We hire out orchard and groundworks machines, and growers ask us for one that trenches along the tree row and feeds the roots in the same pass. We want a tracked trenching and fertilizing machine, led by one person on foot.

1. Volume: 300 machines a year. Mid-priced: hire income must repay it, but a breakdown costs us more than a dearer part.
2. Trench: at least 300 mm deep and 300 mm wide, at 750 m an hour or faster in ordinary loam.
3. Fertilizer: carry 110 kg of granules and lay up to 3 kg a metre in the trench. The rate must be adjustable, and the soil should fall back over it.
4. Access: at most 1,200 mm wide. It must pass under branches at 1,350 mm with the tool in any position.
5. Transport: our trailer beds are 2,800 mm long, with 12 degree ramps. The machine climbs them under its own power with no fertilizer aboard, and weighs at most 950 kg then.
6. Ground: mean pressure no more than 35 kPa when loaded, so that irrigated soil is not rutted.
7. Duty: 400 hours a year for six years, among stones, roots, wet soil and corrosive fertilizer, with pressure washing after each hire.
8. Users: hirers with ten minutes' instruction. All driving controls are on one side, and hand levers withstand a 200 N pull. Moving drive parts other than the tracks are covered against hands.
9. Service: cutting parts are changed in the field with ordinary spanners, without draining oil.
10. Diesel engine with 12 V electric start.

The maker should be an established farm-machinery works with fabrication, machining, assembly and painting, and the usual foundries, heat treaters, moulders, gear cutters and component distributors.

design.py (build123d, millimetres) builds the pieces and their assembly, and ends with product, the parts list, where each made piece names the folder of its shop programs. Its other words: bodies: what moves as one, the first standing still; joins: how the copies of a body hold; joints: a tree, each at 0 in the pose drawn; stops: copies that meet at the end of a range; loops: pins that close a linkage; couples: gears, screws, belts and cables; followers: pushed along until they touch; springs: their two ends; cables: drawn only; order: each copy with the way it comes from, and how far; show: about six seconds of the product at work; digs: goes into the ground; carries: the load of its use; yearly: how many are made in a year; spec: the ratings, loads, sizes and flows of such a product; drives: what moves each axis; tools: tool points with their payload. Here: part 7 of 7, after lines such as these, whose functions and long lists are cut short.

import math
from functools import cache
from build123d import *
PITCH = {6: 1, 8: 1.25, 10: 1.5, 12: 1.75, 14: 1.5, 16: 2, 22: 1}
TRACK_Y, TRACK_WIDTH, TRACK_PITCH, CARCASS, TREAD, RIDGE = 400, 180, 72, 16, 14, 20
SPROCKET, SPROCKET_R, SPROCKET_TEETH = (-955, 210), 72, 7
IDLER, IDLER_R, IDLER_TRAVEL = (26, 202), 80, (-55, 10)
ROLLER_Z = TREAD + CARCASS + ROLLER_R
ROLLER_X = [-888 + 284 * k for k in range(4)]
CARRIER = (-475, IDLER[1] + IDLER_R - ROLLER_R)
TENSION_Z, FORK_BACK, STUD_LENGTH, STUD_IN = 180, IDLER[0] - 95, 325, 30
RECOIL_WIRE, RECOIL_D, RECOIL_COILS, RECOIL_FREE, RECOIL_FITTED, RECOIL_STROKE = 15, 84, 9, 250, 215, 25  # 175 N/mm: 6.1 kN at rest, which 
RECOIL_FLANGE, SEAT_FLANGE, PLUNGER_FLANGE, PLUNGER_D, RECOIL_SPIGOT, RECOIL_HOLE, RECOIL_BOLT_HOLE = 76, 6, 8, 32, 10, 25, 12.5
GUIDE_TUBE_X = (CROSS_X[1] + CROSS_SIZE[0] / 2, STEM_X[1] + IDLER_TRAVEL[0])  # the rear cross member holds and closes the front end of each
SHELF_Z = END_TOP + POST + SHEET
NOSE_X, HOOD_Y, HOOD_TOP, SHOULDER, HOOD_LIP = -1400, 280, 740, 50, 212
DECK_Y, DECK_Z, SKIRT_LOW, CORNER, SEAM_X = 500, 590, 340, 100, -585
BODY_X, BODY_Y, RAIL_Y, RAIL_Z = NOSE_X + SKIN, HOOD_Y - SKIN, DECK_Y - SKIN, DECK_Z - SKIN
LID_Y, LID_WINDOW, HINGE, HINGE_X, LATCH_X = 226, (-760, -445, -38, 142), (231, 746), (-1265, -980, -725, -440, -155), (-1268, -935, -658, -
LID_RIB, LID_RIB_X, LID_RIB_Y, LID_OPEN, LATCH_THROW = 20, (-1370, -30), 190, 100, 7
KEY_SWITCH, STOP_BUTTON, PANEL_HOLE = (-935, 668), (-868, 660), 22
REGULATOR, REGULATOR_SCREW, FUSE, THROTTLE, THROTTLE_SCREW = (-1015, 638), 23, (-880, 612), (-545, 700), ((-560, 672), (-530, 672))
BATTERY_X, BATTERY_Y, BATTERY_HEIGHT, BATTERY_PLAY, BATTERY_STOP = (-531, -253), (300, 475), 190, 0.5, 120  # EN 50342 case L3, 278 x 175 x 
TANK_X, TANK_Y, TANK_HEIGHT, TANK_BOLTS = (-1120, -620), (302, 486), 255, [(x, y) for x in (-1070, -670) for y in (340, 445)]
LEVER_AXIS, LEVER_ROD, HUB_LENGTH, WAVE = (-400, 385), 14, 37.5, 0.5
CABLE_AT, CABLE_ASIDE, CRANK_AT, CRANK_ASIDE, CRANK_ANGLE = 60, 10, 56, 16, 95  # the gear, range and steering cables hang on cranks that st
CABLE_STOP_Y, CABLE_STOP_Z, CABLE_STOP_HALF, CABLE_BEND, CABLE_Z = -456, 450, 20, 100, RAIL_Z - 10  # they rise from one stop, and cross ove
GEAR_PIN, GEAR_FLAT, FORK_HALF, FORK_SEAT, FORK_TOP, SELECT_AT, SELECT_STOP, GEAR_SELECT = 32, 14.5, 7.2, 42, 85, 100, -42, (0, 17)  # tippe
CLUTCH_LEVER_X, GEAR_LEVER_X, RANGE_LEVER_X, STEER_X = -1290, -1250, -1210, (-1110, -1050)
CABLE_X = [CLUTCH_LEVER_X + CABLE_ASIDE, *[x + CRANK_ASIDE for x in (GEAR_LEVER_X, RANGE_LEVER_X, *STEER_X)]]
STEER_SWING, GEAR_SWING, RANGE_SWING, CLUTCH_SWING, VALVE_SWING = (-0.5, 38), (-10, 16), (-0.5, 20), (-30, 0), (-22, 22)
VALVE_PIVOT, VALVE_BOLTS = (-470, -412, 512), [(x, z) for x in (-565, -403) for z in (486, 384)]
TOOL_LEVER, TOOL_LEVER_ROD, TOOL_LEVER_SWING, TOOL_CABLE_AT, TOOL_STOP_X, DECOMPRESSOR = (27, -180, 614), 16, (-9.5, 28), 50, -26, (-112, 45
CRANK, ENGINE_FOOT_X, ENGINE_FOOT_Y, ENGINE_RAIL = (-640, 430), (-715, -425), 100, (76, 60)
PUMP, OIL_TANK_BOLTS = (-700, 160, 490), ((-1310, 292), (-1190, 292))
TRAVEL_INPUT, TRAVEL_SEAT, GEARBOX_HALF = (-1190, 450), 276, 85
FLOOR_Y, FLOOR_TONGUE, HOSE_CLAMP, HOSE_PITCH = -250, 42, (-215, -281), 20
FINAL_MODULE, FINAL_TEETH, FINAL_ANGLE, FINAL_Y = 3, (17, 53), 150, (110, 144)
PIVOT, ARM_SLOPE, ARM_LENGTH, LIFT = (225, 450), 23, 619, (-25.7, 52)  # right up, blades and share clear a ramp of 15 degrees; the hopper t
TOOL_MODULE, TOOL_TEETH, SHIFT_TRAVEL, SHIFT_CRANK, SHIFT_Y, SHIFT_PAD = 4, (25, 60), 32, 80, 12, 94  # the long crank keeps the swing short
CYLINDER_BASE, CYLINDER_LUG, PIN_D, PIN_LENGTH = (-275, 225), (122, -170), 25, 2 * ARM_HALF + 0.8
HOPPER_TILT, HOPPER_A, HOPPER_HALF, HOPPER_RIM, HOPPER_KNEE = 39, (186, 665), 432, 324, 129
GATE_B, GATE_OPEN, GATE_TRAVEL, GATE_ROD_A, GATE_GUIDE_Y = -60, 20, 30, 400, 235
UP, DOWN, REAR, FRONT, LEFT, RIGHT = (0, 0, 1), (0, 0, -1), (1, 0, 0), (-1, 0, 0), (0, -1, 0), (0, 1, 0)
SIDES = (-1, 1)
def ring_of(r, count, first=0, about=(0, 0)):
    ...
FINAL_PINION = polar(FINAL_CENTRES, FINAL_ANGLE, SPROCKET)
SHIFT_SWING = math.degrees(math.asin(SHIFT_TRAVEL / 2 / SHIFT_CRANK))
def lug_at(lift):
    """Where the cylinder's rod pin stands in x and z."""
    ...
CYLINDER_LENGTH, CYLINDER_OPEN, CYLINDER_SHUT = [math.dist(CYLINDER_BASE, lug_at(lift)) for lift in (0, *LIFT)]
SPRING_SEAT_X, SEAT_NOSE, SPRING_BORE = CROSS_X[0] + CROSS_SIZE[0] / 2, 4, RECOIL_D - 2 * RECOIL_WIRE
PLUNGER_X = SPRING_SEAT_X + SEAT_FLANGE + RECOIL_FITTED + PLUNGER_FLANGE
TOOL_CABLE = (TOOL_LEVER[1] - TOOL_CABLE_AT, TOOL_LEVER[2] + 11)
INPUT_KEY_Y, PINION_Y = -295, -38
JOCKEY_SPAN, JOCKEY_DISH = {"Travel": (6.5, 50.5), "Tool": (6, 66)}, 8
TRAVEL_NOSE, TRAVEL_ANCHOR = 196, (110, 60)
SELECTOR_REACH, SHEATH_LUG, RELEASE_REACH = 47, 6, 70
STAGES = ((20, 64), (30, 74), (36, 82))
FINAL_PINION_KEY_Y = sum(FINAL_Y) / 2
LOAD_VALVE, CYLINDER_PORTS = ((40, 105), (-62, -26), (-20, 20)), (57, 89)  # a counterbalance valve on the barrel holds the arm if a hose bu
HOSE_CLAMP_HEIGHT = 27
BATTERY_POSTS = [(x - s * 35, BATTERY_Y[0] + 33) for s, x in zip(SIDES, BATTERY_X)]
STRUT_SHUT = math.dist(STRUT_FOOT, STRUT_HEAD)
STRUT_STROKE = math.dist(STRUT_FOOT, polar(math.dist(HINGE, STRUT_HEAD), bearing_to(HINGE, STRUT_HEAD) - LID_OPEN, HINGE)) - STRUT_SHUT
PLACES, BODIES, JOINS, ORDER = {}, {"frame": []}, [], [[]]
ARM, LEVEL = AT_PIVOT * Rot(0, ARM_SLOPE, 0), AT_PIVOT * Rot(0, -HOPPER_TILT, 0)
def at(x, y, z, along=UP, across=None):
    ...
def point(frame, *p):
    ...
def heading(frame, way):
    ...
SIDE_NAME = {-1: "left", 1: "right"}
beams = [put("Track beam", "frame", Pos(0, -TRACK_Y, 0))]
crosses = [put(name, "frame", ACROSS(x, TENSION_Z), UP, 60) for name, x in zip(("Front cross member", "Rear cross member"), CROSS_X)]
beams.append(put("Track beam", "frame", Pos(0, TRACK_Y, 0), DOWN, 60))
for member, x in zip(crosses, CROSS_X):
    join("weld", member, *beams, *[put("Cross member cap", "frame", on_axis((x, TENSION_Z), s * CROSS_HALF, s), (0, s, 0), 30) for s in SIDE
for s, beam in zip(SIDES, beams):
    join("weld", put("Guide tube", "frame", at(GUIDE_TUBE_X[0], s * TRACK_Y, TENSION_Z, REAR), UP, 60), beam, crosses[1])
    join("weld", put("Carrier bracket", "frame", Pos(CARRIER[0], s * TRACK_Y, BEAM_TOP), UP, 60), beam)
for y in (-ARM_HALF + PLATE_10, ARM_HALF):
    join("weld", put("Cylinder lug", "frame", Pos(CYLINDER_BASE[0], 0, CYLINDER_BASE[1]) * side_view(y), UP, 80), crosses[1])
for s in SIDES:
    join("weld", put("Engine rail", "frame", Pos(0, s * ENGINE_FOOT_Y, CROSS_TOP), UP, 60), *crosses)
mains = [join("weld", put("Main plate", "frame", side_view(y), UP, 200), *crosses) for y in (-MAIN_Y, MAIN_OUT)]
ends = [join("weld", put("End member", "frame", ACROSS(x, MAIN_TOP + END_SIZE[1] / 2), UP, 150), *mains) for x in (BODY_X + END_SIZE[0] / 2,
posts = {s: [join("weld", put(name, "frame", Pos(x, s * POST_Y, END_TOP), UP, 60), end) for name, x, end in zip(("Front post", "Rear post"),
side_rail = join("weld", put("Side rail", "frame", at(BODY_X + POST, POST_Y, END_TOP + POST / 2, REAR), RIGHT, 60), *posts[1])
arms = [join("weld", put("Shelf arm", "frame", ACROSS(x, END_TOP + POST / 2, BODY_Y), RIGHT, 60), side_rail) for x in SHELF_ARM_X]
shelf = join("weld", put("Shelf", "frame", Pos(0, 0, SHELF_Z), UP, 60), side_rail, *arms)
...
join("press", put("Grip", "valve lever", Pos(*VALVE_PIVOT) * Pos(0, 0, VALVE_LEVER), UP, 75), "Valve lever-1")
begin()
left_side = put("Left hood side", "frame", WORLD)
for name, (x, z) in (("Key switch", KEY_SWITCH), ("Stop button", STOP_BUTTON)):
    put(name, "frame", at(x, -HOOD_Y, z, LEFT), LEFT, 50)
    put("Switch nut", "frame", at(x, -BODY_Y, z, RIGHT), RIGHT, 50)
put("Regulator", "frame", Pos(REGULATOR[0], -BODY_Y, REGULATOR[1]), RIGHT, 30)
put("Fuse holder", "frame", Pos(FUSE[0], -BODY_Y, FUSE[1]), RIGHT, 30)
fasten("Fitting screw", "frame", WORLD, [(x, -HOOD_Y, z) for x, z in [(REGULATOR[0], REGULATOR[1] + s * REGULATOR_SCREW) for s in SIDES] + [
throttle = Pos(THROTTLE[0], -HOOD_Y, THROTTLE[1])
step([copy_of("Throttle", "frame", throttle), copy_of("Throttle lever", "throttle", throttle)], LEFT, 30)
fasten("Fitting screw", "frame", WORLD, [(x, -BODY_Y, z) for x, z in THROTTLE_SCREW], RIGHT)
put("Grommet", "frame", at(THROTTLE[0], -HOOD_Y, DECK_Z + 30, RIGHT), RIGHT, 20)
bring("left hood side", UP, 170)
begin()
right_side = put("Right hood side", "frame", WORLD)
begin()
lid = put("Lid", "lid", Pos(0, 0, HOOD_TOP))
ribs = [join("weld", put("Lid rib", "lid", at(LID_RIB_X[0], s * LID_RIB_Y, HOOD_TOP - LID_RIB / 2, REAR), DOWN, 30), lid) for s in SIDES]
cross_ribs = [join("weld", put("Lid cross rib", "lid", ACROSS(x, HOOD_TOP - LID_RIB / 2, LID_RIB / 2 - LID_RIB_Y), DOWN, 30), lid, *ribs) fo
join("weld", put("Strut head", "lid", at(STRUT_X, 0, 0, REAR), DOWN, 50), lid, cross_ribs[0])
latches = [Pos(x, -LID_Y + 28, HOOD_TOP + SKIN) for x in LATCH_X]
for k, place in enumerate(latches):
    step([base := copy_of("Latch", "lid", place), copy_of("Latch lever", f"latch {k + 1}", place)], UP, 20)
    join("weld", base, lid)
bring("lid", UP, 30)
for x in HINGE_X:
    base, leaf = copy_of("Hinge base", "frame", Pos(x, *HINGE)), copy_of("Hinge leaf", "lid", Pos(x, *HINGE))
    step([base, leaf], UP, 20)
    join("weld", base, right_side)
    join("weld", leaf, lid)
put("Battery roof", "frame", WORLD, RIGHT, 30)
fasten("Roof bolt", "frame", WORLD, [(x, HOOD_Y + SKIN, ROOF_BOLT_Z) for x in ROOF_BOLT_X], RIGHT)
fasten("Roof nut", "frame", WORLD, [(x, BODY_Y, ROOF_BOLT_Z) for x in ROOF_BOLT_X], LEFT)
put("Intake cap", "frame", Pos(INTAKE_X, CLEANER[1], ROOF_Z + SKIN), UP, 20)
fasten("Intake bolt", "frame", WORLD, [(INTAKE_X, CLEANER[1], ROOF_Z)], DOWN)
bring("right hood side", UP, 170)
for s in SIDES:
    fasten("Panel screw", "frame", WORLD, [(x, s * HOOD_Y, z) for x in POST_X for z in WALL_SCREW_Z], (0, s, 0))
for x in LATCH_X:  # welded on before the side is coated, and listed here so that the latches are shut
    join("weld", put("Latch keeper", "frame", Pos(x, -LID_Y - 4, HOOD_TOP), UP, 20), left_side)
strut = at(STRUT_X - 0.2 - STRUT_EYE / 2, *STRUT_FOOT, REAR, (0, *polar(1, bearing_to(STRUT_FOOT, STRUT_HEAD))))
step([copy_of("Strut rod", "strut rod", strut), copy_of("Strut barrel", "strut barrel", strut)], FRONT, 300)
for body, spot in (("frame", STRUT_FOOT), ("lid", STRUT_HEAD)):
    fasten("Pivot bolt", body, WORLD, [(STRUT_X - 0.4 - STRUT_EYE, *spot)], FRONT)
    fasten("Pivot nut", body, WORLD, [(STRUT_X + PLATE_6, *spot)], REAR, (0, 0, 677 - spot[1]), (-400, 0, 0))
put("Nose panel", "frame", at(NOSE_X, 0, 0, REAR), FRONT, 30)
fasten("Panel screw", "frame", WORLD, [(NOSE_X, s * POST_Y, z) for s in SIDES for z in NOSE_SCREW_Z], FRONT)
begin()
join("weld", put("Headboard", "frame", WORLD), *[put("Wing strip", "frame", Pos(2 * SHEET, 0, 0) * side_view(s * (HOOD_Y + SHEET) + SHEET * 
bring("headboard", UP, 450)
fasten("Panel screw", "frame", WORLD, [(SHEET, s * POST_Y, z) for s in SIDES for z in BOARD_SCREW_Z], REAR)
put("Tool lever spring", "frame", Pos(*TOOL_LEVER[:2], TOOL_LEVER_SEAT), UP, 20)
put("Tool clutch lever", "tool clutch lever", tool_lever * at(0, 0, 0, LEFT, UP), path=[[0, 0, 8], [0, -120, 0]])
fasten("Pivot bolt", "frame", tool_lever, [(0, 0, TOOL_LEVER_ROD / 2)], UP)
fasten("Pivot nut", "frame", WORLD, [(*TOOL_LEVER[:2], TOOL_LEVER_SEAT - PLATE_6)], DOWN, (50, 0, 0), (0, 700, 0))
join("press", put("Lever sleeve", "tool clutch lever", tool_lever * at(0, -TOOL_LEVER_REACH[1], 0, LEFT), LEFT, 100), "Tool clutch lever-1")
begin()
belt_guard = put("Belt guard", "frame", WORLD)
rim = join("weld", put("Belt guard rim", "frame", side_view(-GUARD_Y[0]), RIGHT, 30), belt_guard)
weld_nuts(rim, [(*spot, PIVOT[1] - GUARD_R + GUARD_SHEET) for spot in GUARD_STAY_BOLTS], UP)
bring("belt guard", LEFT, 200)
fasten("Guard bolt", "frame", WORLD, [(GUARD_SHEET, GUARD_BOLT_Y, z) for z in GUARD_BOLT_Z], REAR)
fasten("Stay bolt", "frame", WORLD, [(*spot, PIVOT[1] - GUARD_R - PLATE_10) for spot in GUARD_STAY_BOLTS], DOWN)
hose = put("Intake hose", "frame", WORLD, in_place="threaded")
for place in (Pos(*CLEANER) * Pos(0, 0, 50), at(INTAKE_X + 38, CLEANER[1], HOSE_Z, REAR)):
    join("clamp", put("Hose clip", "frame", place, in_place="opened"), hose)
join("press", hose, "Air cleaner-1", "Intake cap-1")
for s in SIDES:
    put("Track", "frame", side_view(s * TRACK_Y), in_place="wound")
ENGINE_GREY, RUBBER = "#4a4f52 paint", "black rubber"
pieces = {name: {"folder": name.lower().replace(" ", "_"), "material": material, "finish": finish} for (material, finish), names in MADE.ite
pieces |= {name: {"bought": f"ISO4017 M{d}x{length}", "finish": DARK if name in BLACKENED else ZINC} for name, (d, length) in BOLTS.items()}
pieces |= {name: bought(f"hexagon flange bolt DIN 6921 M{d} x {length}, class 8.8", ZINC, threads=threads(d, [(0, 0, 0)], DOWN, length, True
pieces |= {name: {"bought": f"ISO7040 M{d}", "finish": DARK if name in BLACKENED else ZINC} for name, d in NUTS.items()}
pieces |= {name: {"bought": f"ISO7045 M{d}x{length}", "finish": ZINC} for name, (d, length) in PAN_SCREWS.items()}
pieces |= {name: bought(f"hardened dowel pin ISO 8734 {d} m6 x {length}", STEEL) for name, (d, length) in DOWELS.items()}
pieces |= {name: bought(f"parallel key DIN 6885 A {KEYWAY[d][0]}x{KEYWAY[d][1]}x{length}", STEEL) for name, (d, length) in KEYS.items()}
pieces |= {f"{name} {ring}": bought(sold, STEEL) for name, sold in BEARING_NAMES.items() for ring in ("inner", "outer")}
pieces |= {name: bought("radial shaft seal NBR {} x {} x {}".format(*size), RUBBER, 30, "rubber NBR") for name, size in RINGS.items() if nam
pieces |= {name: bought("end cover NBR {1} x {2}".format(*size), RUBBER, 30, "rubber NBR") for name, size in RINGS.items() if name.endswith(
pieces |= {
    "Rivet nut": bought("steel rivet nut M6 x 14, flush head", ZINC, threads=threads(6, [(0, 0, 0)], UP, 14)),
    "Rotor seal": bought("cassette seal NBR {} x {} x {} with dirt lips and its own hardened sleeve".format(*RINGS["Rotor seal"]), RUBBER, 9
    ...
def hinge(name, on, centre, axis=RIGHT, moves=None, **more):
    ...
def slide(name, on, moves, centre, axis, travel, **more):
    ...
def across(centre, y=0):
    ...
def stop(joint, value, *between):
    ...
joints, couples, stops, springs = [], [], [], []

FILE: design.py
for k, s in enumerate(SIDES):
    side, y, n = SIDE_NAME[s], s * TRACK_Y, k + 1
    joints += [hinge(f"{side} track", "frame", across(SPROCKET, y), LEFT, f"{side} sprocket"), hinge(f"{side} pinion", "frame", across(FINAL_PINION, s * FINAL_PINION_KEY_Y), LEFT)]
    joints += [hinge(f"{side} roller {j + 1}", "frame", (x, y, ROLLER_Z), LEFT) for j, x in enumerate(ROLLER_X)] + [hinge(f"{side} carrier", "frame", across(CARRIER, y), LEFT)]
    joints.append(slide(f"{side} recoil", "frame", f"{side} plunger", (PLUNGER_X, y, TENSION_Z), REAR, (-RECOIL_STROKE, 0)))
    springs.append({"copy": f"Recoil spring-{n}", "from": ["frame", [SPRING_SEAT_X + SEAT_FLANGE, y, TENSION_Z]], "to": [f"{side} plunger", [PLUNGER_X - PLUNGER_FLANGE, y, TENSION_Z]]})
    stops += [stop(f"{side} recoil", end, f"{name}-{n}", f"Spring seat-{n}") for end, name in ((-RECOIL_STROKE, "Recoil plunger"), (0, "Recoil bolt"))]
    joints += [slide(f"{side} idler slide", f"{side} plunger", f"{side} fork", (GUIDE_TUBE_X[1], y, TENSION_Z), REAR, IDLER_TRAVEL), hinge(f"{side} idler", f"{side} fork", across(IDLER, y), LEFT)]
    joints.append(hinge(f"{side} tension nut", f"{side} plunger", (PLUNGER_X, y, TENSION_Z), FRONT, range=[mm * 360 / PITCH[16] for mm in IDLER_TRAVEL]))  # the track's pull keeps it on the plunger
    stops += [stop(f"{side} idler slide", IDLER_TRAVEL[0], f"Fork head-{n}", f"Guide tube-{n}"), stop(f"{side} idler slide", IDLER_TRAVEL[1], f"Stud nut-{n}", "Rear cross member-1")]
    couples.append({"follows": f"{side} idler slide", "drive": f"{side} tension nut", "ratio": PITCH[16] / 360, "between": [f"Tension stud-{n}", f"Tension nut-{n}"]})
    couples.append({"follows": f"{side} pinion", "drive": "steering shaft", "ratio": STAGES[2][0] / STAGES[2][1], "between": [f"Gearbox output-{n}", "Gearbox steering shaft-1"], "unit": True})
    couples.append({"follows": f"{side} track", "drive": f"{side} pinion", "ratio": -FINAL_TEETH[0] / FINAL_TEETH[1], "between": [f"Final gear-{n}", f"Final pinion-{n}"]})
    for body in (f"{side} idler", f"{side} carrier", *[f"{side} roller {j + 1}" for j in range(len(ROLLER_X))]):
        couples.append({"follows": body, "drive": f"{side} track", "between": [BODIES[body][0], f"Sprocket-{n}"], "belt": f"Track-{n}"})
joints += [
    hinge("lift", "frame", across(PIVOT), moves="arm", range=list(LIFT), holds_by=["Cylinder barrel-1", "Cylinder rod-1"]),
    hinge("cylinder swing", "frame", across(CYLINDER_BASE), moves="barrel"),
    slide("cylinder stroke", "barrel", "rod", point(cylinder, 280, 0, 0), heading(cylinder, REAR), (CYLINDER_SHUT - CYLINDER_LENGTH, CYLINDER_OPEN - CYLINDER_LENGTH)),
    hinge("rotor", "arm", rotor.position),
    hinge("counter shaft", "arm", counter.position),
    hinge("input shaft", "arm", across(PIVOT)),
    slide("rotor gear", "input shaft", "sliding pinion", across(PIVOT, PINION_Y + 22), RIGHT, (0, SHIFT_TRAVEL)),
    hinge("shift lever", "arm", point(spindle, 0, 0, SHIFT_PAD), heading(spindle, DOWN), range=[0, 2 * SHIFT_SWING], holds_by=["Detent ball-1", "Shift quadrant-1"]),
    slide("shift detent", "arm", "detent ball", ball.position, top_way, (-1.2, 0.1)),
    hinge("auger", "arm", auger.position),
    slide("feed gate", "arm", "gate", point(gate, GATE_ROD_A, -60, 2), LEFT, (-GATE_OPEN, GATE_TRAVEL - GATE_OPEN), holds_by=["Gate screw-1", "Gate rod-1"]),
    hinge("crank", "frame", across(CRANK, -175)),
    *[hinge(f"{name.lower()} jockey", "frame", point(place, 0, 0, sum(JOCKEY_SPAN[name]) / 2)) for name, place in JOCKEYS.items()],
    hinge("travel input", "frame", across(TRAVEL_INPUT, -TRAVEL_NOSE)),
    *[hinge(body, "frame", across(centre)) for body, centre in lay_shafts.items()],
    hinge("decompressor", "frame", across(DECOMPRESSOR, -70), range=[0, 70], holds_by=["Engine-1", "Decompressor-1"]),
    hinge("valve lever", "frame", VALVE_PIVOT, REAR, range=list(VALVE_SWING), holds_by=["Valve-1", "Valve lever-1"]),
    hinge("throttle", "frame", point(throttle, 0, -30, 8), range=[0, 70], holds_by=["Throttle-1", "Throttle lever-1"]),
    hinge("tool clutch lever", "frame", TOOL_LEVER, UP, range=list(TOOL_LEVER_SWING), holds_by=["Tool lever spring-1", "Tool clutch lever-1"]),
    hinge("lid", "frame", (HINGE_X[2], *HINGE), FRONT, range=[0, LID_OPEN], holds_by=["Strut barrel-1", "Strut rod-1"], after={f"latch {k + 1}": LATCH_THROW for k in range(len(latches))}),
    *[slide(f"latch {k + 1}", "lid", f"latch {k + 1}", point(place, 0, 24, 8), LEFT, (0, LATCH_THROW), holds_by=[f"Latch-{k + 1}", f"Latch lever-{k + 1}"]) for k, place in enumerate(latches)],
    hinge("strut swing", "frame", strut.position, REAR, "strut rod"),
    slide("strut stroke", "strut rod", "strut barrel", point(strut, 60, 0, 0), heading(strut, REAR), (0, STRUT_STROKE)),
]
# Two wave washers, set by a collar, give clutch, gear and range lever the friction that carries their weight; the gearbox's detents and the over-centre clutch mark their positions.
# The steering levers run free, and the springs of their clutches bring them back, as does the gearbox's rail spring the gear lever
for k, ((body, _, x, *_), swing) in enumerate(zip(LEVERS, (CLUTCH_SWING, GEAR_SWING, RANGE_SWING, STEER_SWING, STEER_SWING))):
    held = "hand" if x in STEER_X else [f"Lever spring-{max(k, 1)}", lever_hubs[body]]
    joints.append(hinge(body, "frame", (x, *LEVER_AXIS), REAR, "gear fork" if x == GEAR_LEVER_X else body, range=list(swing), holds_by=held))
    stops += [stop(body, end, lever_rods[body], "Front deck-1" if k else "Front skirt-1") for end in swing]
joints.append(hinge("gear select", "gear fork", point(gear_fork, 0, 0, GEAR_PIN), heading(gear_fork, LEFT), "gear lever", range=list(GEAR_SELECT), holds_by="hand"))
stops += [stop("gear select", end, "Gear lever-1", other) for end, other in zip(GEAR_SELECT, ("Gear fork bridge-1", "Front deck-1"))]
stops += [stop("valve lever", end, "Valve lever-1", "Rear deck-1") for end in VALVE_SWING]
stops += [stop("shift lever", end, "Shift quadrant-1", f"Shift stop-{k + 1}") for k, end in enumerate((0, 2 * SHIFT_SWING))]
stops += [stop("tool clutch lever", end, "Tool clutch lever-1", other) for end, other in zip(TOOL_LEVER_SWING, ("Headboard-1", "Lever stop-1"))]
stops += [stop("feed gate", -GATE_OPEN, "Feed gate-1", "Right feed side-1"), stop("feed gate", GATE_TRAVEL - GATE_OPEN, "Gate stop-1", "Left feed side-1")]
couples += [
    {"follows": "rotor gear", "drive": "shift lever", "ratio": SHIFT_TRAVEL / 2 / SHIFT_SWING, "between": ["Sliding pinion-1", "Shift finger-1"]},
    {"follows": "counter shaft", "drive": "rotor", "between": ["Chain pinion-1", "Chain wheel-1"], "belt": "Tool chain-1"},
    {"follows": "input shaft", "drive": "counter shaft", "ratio": -TOOL_TEETH[1] / TOOL_TEETH[0], "between": ["Sliding pinion-1", "Counter gear-1"]},
    {"follows": "crank", "drive": "input shaft", "between": ["Engine pulley-1", "Tool clutch-1"], "belt": "Tool belt-1"},
    {"follows": "travel input", "drive": "crank", "between": ["Travel clutch-1", "Engine pulley-1"], "belt": "Travel belt-1"},
    *[{"follows": f"{name.lower()} jockey", "drive": "crank", "between": [f"{name} jockey-1", "Engine pulley-1"], "belt": f"{name} belt-1", "crossed": True} for name in JOCKEYS],
    {"follows": "change shaft", "drive": "travel input", "ratio": -STAGES[0][0] / STAGES[0][1], "between": ["Gearbox change shaft-1", "Gearbox input-1"], "unit": True},
    {"follows": "steering shaft", "drive": "change shaft", "ratio": -STAGES[1][0] / STAGES[1][1], "between": ["Gearbox steering shaft-1", "Gearbox change shaft-1"], "unit": True},
    {"follows": "auger", "drive": "counter shaft", "between": ["Feed wheel-1", "Feed pinion-1"], "belt": "Feed chain-1"},
]


def cable(d, finish, first, leave, *rest, bodies=("frame", "frame")):
    """From the first point, which it leaves in that direction, through the rest; these end with the last point and the direction in which it arrives there.
    A place among them is a sleeve or clamp that it passes straight through. Bodies: those of the first points, and of the last."""
    points, ways = [Vector(first)], [Vector(leave)]
    for stop in rest[:-2]:
        guided = isinstance(stop, Location)
        points += [Vector(point(stop, 0, 0, z)) for z in (-6, 16)] if guided else [Vector(stop)]
        ways += [Vector(heading(stop, UP))] * 2 if guided else [None]
    points, ways = [*points, Vector(rest[-2])], [*ways, Vector(rest[-1])]
    ways = [(points[k] - points[k - 1]).normalized() + (points[k + 1] - points[k]).normalized() if way is None else way for k, way in enumerate(ways)]
    owners = [*bodies[:-1], *["frame"] * (len(points) - len(bodies)), bodies[-1]]
    return {"d": d, "finish": finish, "through": [[body, list(p), list(way.normalized())] for body, p, way in zip(owners, points, ways)]}


def control_cable(hook, near, bends, far, reach, *bodies, ties=()):
    """A push-pull cable with a rigid, guided rod at each end. Its sheath is held at both ends; the far rod ends so far beyond its stop.
    Each bend is a straight, then the direction that it turns to, and the radius. Bodies: those of the hook and of the near stop. Ties: where, and in which direction, the frame holds it beyond the bends."""
    spot, way = Vector(point(near, 0, 0, 16)), Vector(heading(near, UP))
    route = [(point(near, 0, 0, -6), way), (spot, way)]
    for straight, turn, radius in bends:
        spot, turn = spot + way * straight, Vector(turn).normalized()
        route += [(spot, way)] * (straight > 0)
        for onward in ((way + turn).normalized(), turn):
            spot, way = spot + (way + onward).normalized() * radius * (onward - way).length, onward
            route.append((spot, way))
    through = [[bodies[0], list(hook), heading(near, UP)], *[[bodies[1], list(spot), list(way)] for spot, way in route]]
    through += [["frame", list(spot), list(Vector(way).normalized())] for spot, way in ties]
    return {"d": 5, "finish": RUBBER, "through": through + [["frame", point(far, 0, 0, z), heading(far, UP)] for z in (-6, 16, reach)]}


def lever_cable(k):
    """From a lever's crank up, over the pulley and straight to the gearbox."""
    body, _, x, lean, *_ = LEVERS[k]
    hook, rise = point(on_lever_shaft(CABLE_X[k], lean - CRANK_ANGLE), 0, 0, CRANK_AT), CABLE_Z - CABLE_STOP_Z - 16 - CABLE_BEND
    return control_cable(hook, cable_stops[k], [(rise, RIGHT, CABLE_BEND)], selector_stops[k], SELECTOR_REACH, "gear fork" if x == GEAR_LEVER_X else body, "frame")


RED, YELLOW = "#c0281e plastic", "#d8b820 plastic"
PLUS, MINUS = [(x, y, SHELF_Z + BATTERY_HEIGHT + 14) for x, y in BATTERY_POSTS]
STARTER_MAIN, STARTER_COIL = [(CRANK[0] - 205, -46, CRANK[1] + 250 + s * 13) for s in (1, -1)]
FUSE_IN, FUSE_OUT = [(FUSE[0] + s * 12, -BODY_Y + 22, FUSE[1]) for s in (1, -1)]
KEY_BAT, KEY_START, KEY_RUN = [(x, 45 - HOOD_Y, z) for x, z in ring_of(6, 3, 270, KEY_SWITCH)]
STOP_IN, STOP_OUT = [(STOP_BUTTON[0] + s * 6, 40 - HOOD_Y, STOP_BUTTON[1]) for s in SIDES]
PUMP_IN, PUMP_OUT = [(PUMP[0] - 46, PUMP[1] + 50, PUMP[2] + s * 23) for s in SIDES]
PORT_P, PORT_T, PORT_A, PORT_B = [(VALVE_PIVOT[0] + dx, -430, z) for dx in (-70, 55) for z in (460, 415)]
BASE_PORT, ROD_PORT = [point(cylinder, x, -46, LOAD_VALVE[2][1] + 12) for x in CYLINDER_PORTS]
BASE_CLAMP, ROD_CLAMP = [hose_clamp * at(s * HOSE_PITCH / 2, -5, HOSE_CLAMP_HEIGHT / 2, RIGHT) for s in SIDES]

# One rail: 12 V from the 70 Ah battery, its minus earthed to the engine block and frame; the flywheel's alternator charges it with 15 A through the regulator, which has its own earth lead.
# Starter motor, 250 A: 25 mm2 straight from the battery; its solenoid, 10 A: from the key switch's start terminal.
# Stop solenoid, 1 A, which holds the fuel on: 30 A fuse on the battery, 20 A fuse, key switch's run terminal, then the normally closed stop button, which so stops every drive.
# The machine has no controller, encoder or board: push-pull cables work its clutches, gears and governor, and a hand valve its lift. Runs are tied to frame and engine
cables = [
    cable(8, RED, PLUS, (0, -1, 0.6), (-500, 280, 622), (-600, 205, 640), (-780, 185, 680), (-845, 60, 698), STARTER_MAIN, LEFT),
    cable(8, RUBBER, MINUS, (0, -1, 0.6), (-285, 280, 615), (-285, 205, 550), (-320, 122, 470), (-390, 116, 450), FRONT),
    cable(4, RED, Vector(PLUS) + Vector(24, 0, -3), (0, -1, 1), (-484, 280, 631), (-600, 207, 652), (-780, 187, 692), (-862, 60, 708), (-890, -50, 690), (-895, -130, 635), (-872, -210, 614), FUSE_IN, LEFT),
    cable(4, RUBBER, MINUS, (0.3, -1, 0.8), (-276, 280, 620), (-274, 205, 570), (-300, 135, 520), (-318, 92, 510), LEFT),
    cable(4, RED, FUSE_OUT, RIGHT, (-912, -205, 632), KEY_BAT, LEFT),
    cable(3, YELLOW, KEY_START, RIGHT, (-915, -140, 668), (-890, -35, 668), (-865, -22, 667), STARTER_COIL, (0.4, -1, 0)),
    cable(3, RED, KEY_RUN, RIGHT, (-908, -195, 680), STOP_IN, LEFT),
    cable(3, YELLOW, STOP_OUT, RIGHT, (-878, -195, 690), (-900, -90, 708), (-865, 90, 716), (-760, 170, 704), (-380, 185, 620), (-315, 165, 555), (-345, 148, 540), FRONT),
    cable(6, RUBBER, (-825, -110, 500), FRONT, (-885, -135, 530), (-915, -185, 605), (REGULATOR[0] + 60, -245, 636), (REGULATOR[0] + 35, -268, 645), (-1, -0.2, 0)),
    cable(4, RED, (REGULATOR[0] + 35, -268, 626), REAR, (-935, -266, 615), (FUSE[0] - 22, -266, FUSE[1]), REAR),
    cable(4, RUBBER, (REGULATOR[0] + 35, -268, 614), REAR, (-945, -235, 600), (-900, -150, 565), (-875, -100, 522), (-825, -90, 515), REAR),
    # Oil: tank, pump, valve, back through the filter, and the valve's two ports to the cylinder, clamped on the belt floor 80 under the tool belt
    cable(20, RUBBER, (-1136, 210, 400), REAR, (-940, 212, 430), PUMP_IN, REAR),
    cable(14, RUBBER, PUMP_OUT, FRONT, (-825, 175, 535), (-843, 70, 550), (-837, -200, 557), (-830, -305, 555), (-790, -400, 508), (-680, -428, 465), PORT_P, REAR),
    cable(14, RUBBER, PORT_T, FRONT, (-740, -440, 425), (-838, -400, 505), (-851, -305, 555), (-857, -200, 557), (-861, -60, 554), (-870, 30, 552), (-940, 135, 592), (-1050, 162, 630), (-1170, 165, 640), FRONT),
    cable(12, RUBBER, PORT_B, REAR, (-300, -425, 380), (-235, -370, 356), BASE_CLAMP, (-224, -170, 352), (-221, -72, 325), BASE_PORT, heading(cylinder, DOWN), bodies=("frame", "barrel")),
    cable(12, RUBBER, PORT_A, REAR, (-280, -440, 415), (-212, -380, 362), ROD_CLAMP, (-200, -170, 352), (-190, -72, 326), ROD_PORT, heading(cylinder, DOWN), bodies=("frame", "barrel")),
    # Fuel, from the tank's tap to the injection pump
    cable(9, RUBBER, (TANK_X[1] + 14, 330, SHELF_Z + 25), REAR, (-560, 290, 432), (-470, 235, 505), (-415, 165, 525), LEFT),
    # Gear, range, both steering clutches, rail, travel clutch, tool clutch and governor
    *[lever_cable(k) for k in range(1, len(LEVERS))],
    control_cable(point(gear_fork, 0, CABLE_ASIDE, SELECT_AT), select_stop, [(0, (0, 1, 0.1), 56)], selector_stops[0], SELECTOR_REACH, "gear lever", "gear fork", ties=[((-1345, -232, 512), (0.45, 1, 0.4))]),
    control_cable((CABLE_X[0], LEVER_AXIS[0] - CABLE_AT, LEVER_AXIS[1]), cable_stops[0], [(9, (-1, 1, 0), 75), (0, RIGHT, 60), (86.5, REAR, 56)], travel_stop, RELEASE_REACH - 8, "travel clutch lever", "frame"),
    control_cable((TOOL_LEVER[0], *TOOL_CABLE), tool_cable_stop, [(5, DOWN, 52), (0, REAR, 52)], tool_stop, RELEASE_REACH - 8, "tool clutch lever", "frame"),
    cable(4, RUBBER, point(throttle, 4, -22, -62), DOWN, (THROTTLE[0], -HOOD_Y, DECK_Z + 30), (-520, -190, 665), (-480, -90, 712), (-440, 140, 712), (-418, 175, 650), (-415, 158, 570), DOWN),
]

LOADS = [{"joint": "rotor", "newton_metres": 450}, *[{"joint": lever, "newtons": 200} for lever in ("left steering", "gear lever", "tool clutch lever", "shift lever")]]

product = {
    "name": "Tracked orchard trenching and fertilizing machine",
    "yearly": 300,
    "pieces": pieces,
    "bodies": BODIES,
    "joins": JOINS,
    "joints": joints,
    "stops": stops,
    "springs": springs,
    "loops": [{"between": ["rod", "arm"], "at": across(lug_at(0)), "axis": list(RIGHT)}, {"between": ["strut barrel", "lid"], "at": point(strut, STRUT_SHUT, 0, 0), "axis": list(REAR)}],
    "couples": couples,
    "followers": [{"joint": "shift detent", "between": ["Detent ball-1", "Shift quadrant-1"], "toward": 1}],
    "drives": [
        {"joint": "lift", "by": ["Cylinder barrel-1", "Cylinder rod-1"], "rated": 2000, "peak": 2900, "speed": 25, "brake": True},  # the shut valve is the brake
        {"joint": "rotor", "by": ["Engine-1", "Flywheel-1"], "rated": 450, "peak": 560, "speed": 2060},  # the same engine drives each track with 285 N m, and 470 at the grip's limit
    ],
    "tools": [{"on": "Hopper rear-1", "at": point(LEVEL, sum(HOPPER_A) / 2, 0, HOPPER_KNEE + 40), "payload_kg": 110}],
    "digs": BODIES["rotor"] + [copy for copy in BODIES["arm"] if copy.startswith(("Arm", "Bearing housing", "Housing bolt", "Cover", "Rotor seal", "Chute", "Mouth rib", "Tool chain", "Case dowel", "Oil plug", "Share", "Chain tensioner", "Tensioner bolt")) or " side-" in copy and "feed" in copy],
    "cables": cables,
    "order": ORDER[0],
    "show": [
        {"move": {"tool clutch lever": 25, "valve lever": 18, "rotor": 360}, "seconds": 1},
        {"move": {"lift": 42, "feed gate": 9, "rotor": 1440}, "seconds": 2},
        {"move": {"valve lever": 0, "rotor": 2880}, "seconds": 2, "steady": True},
        {"move": {"lift": -10, "valve lever": -18, "feed gate": -19, "rotor": 3600}, "seconds": 1.5},
    ],
    "carries": [{"on": ["Hopper front-1", "Hopper rear-1", "Hopper left-1", "Hopper right-1"], "newtons": 1100}],
    "spec": {"grams": 850000, "volts": 12, "loads": LOADS},
}
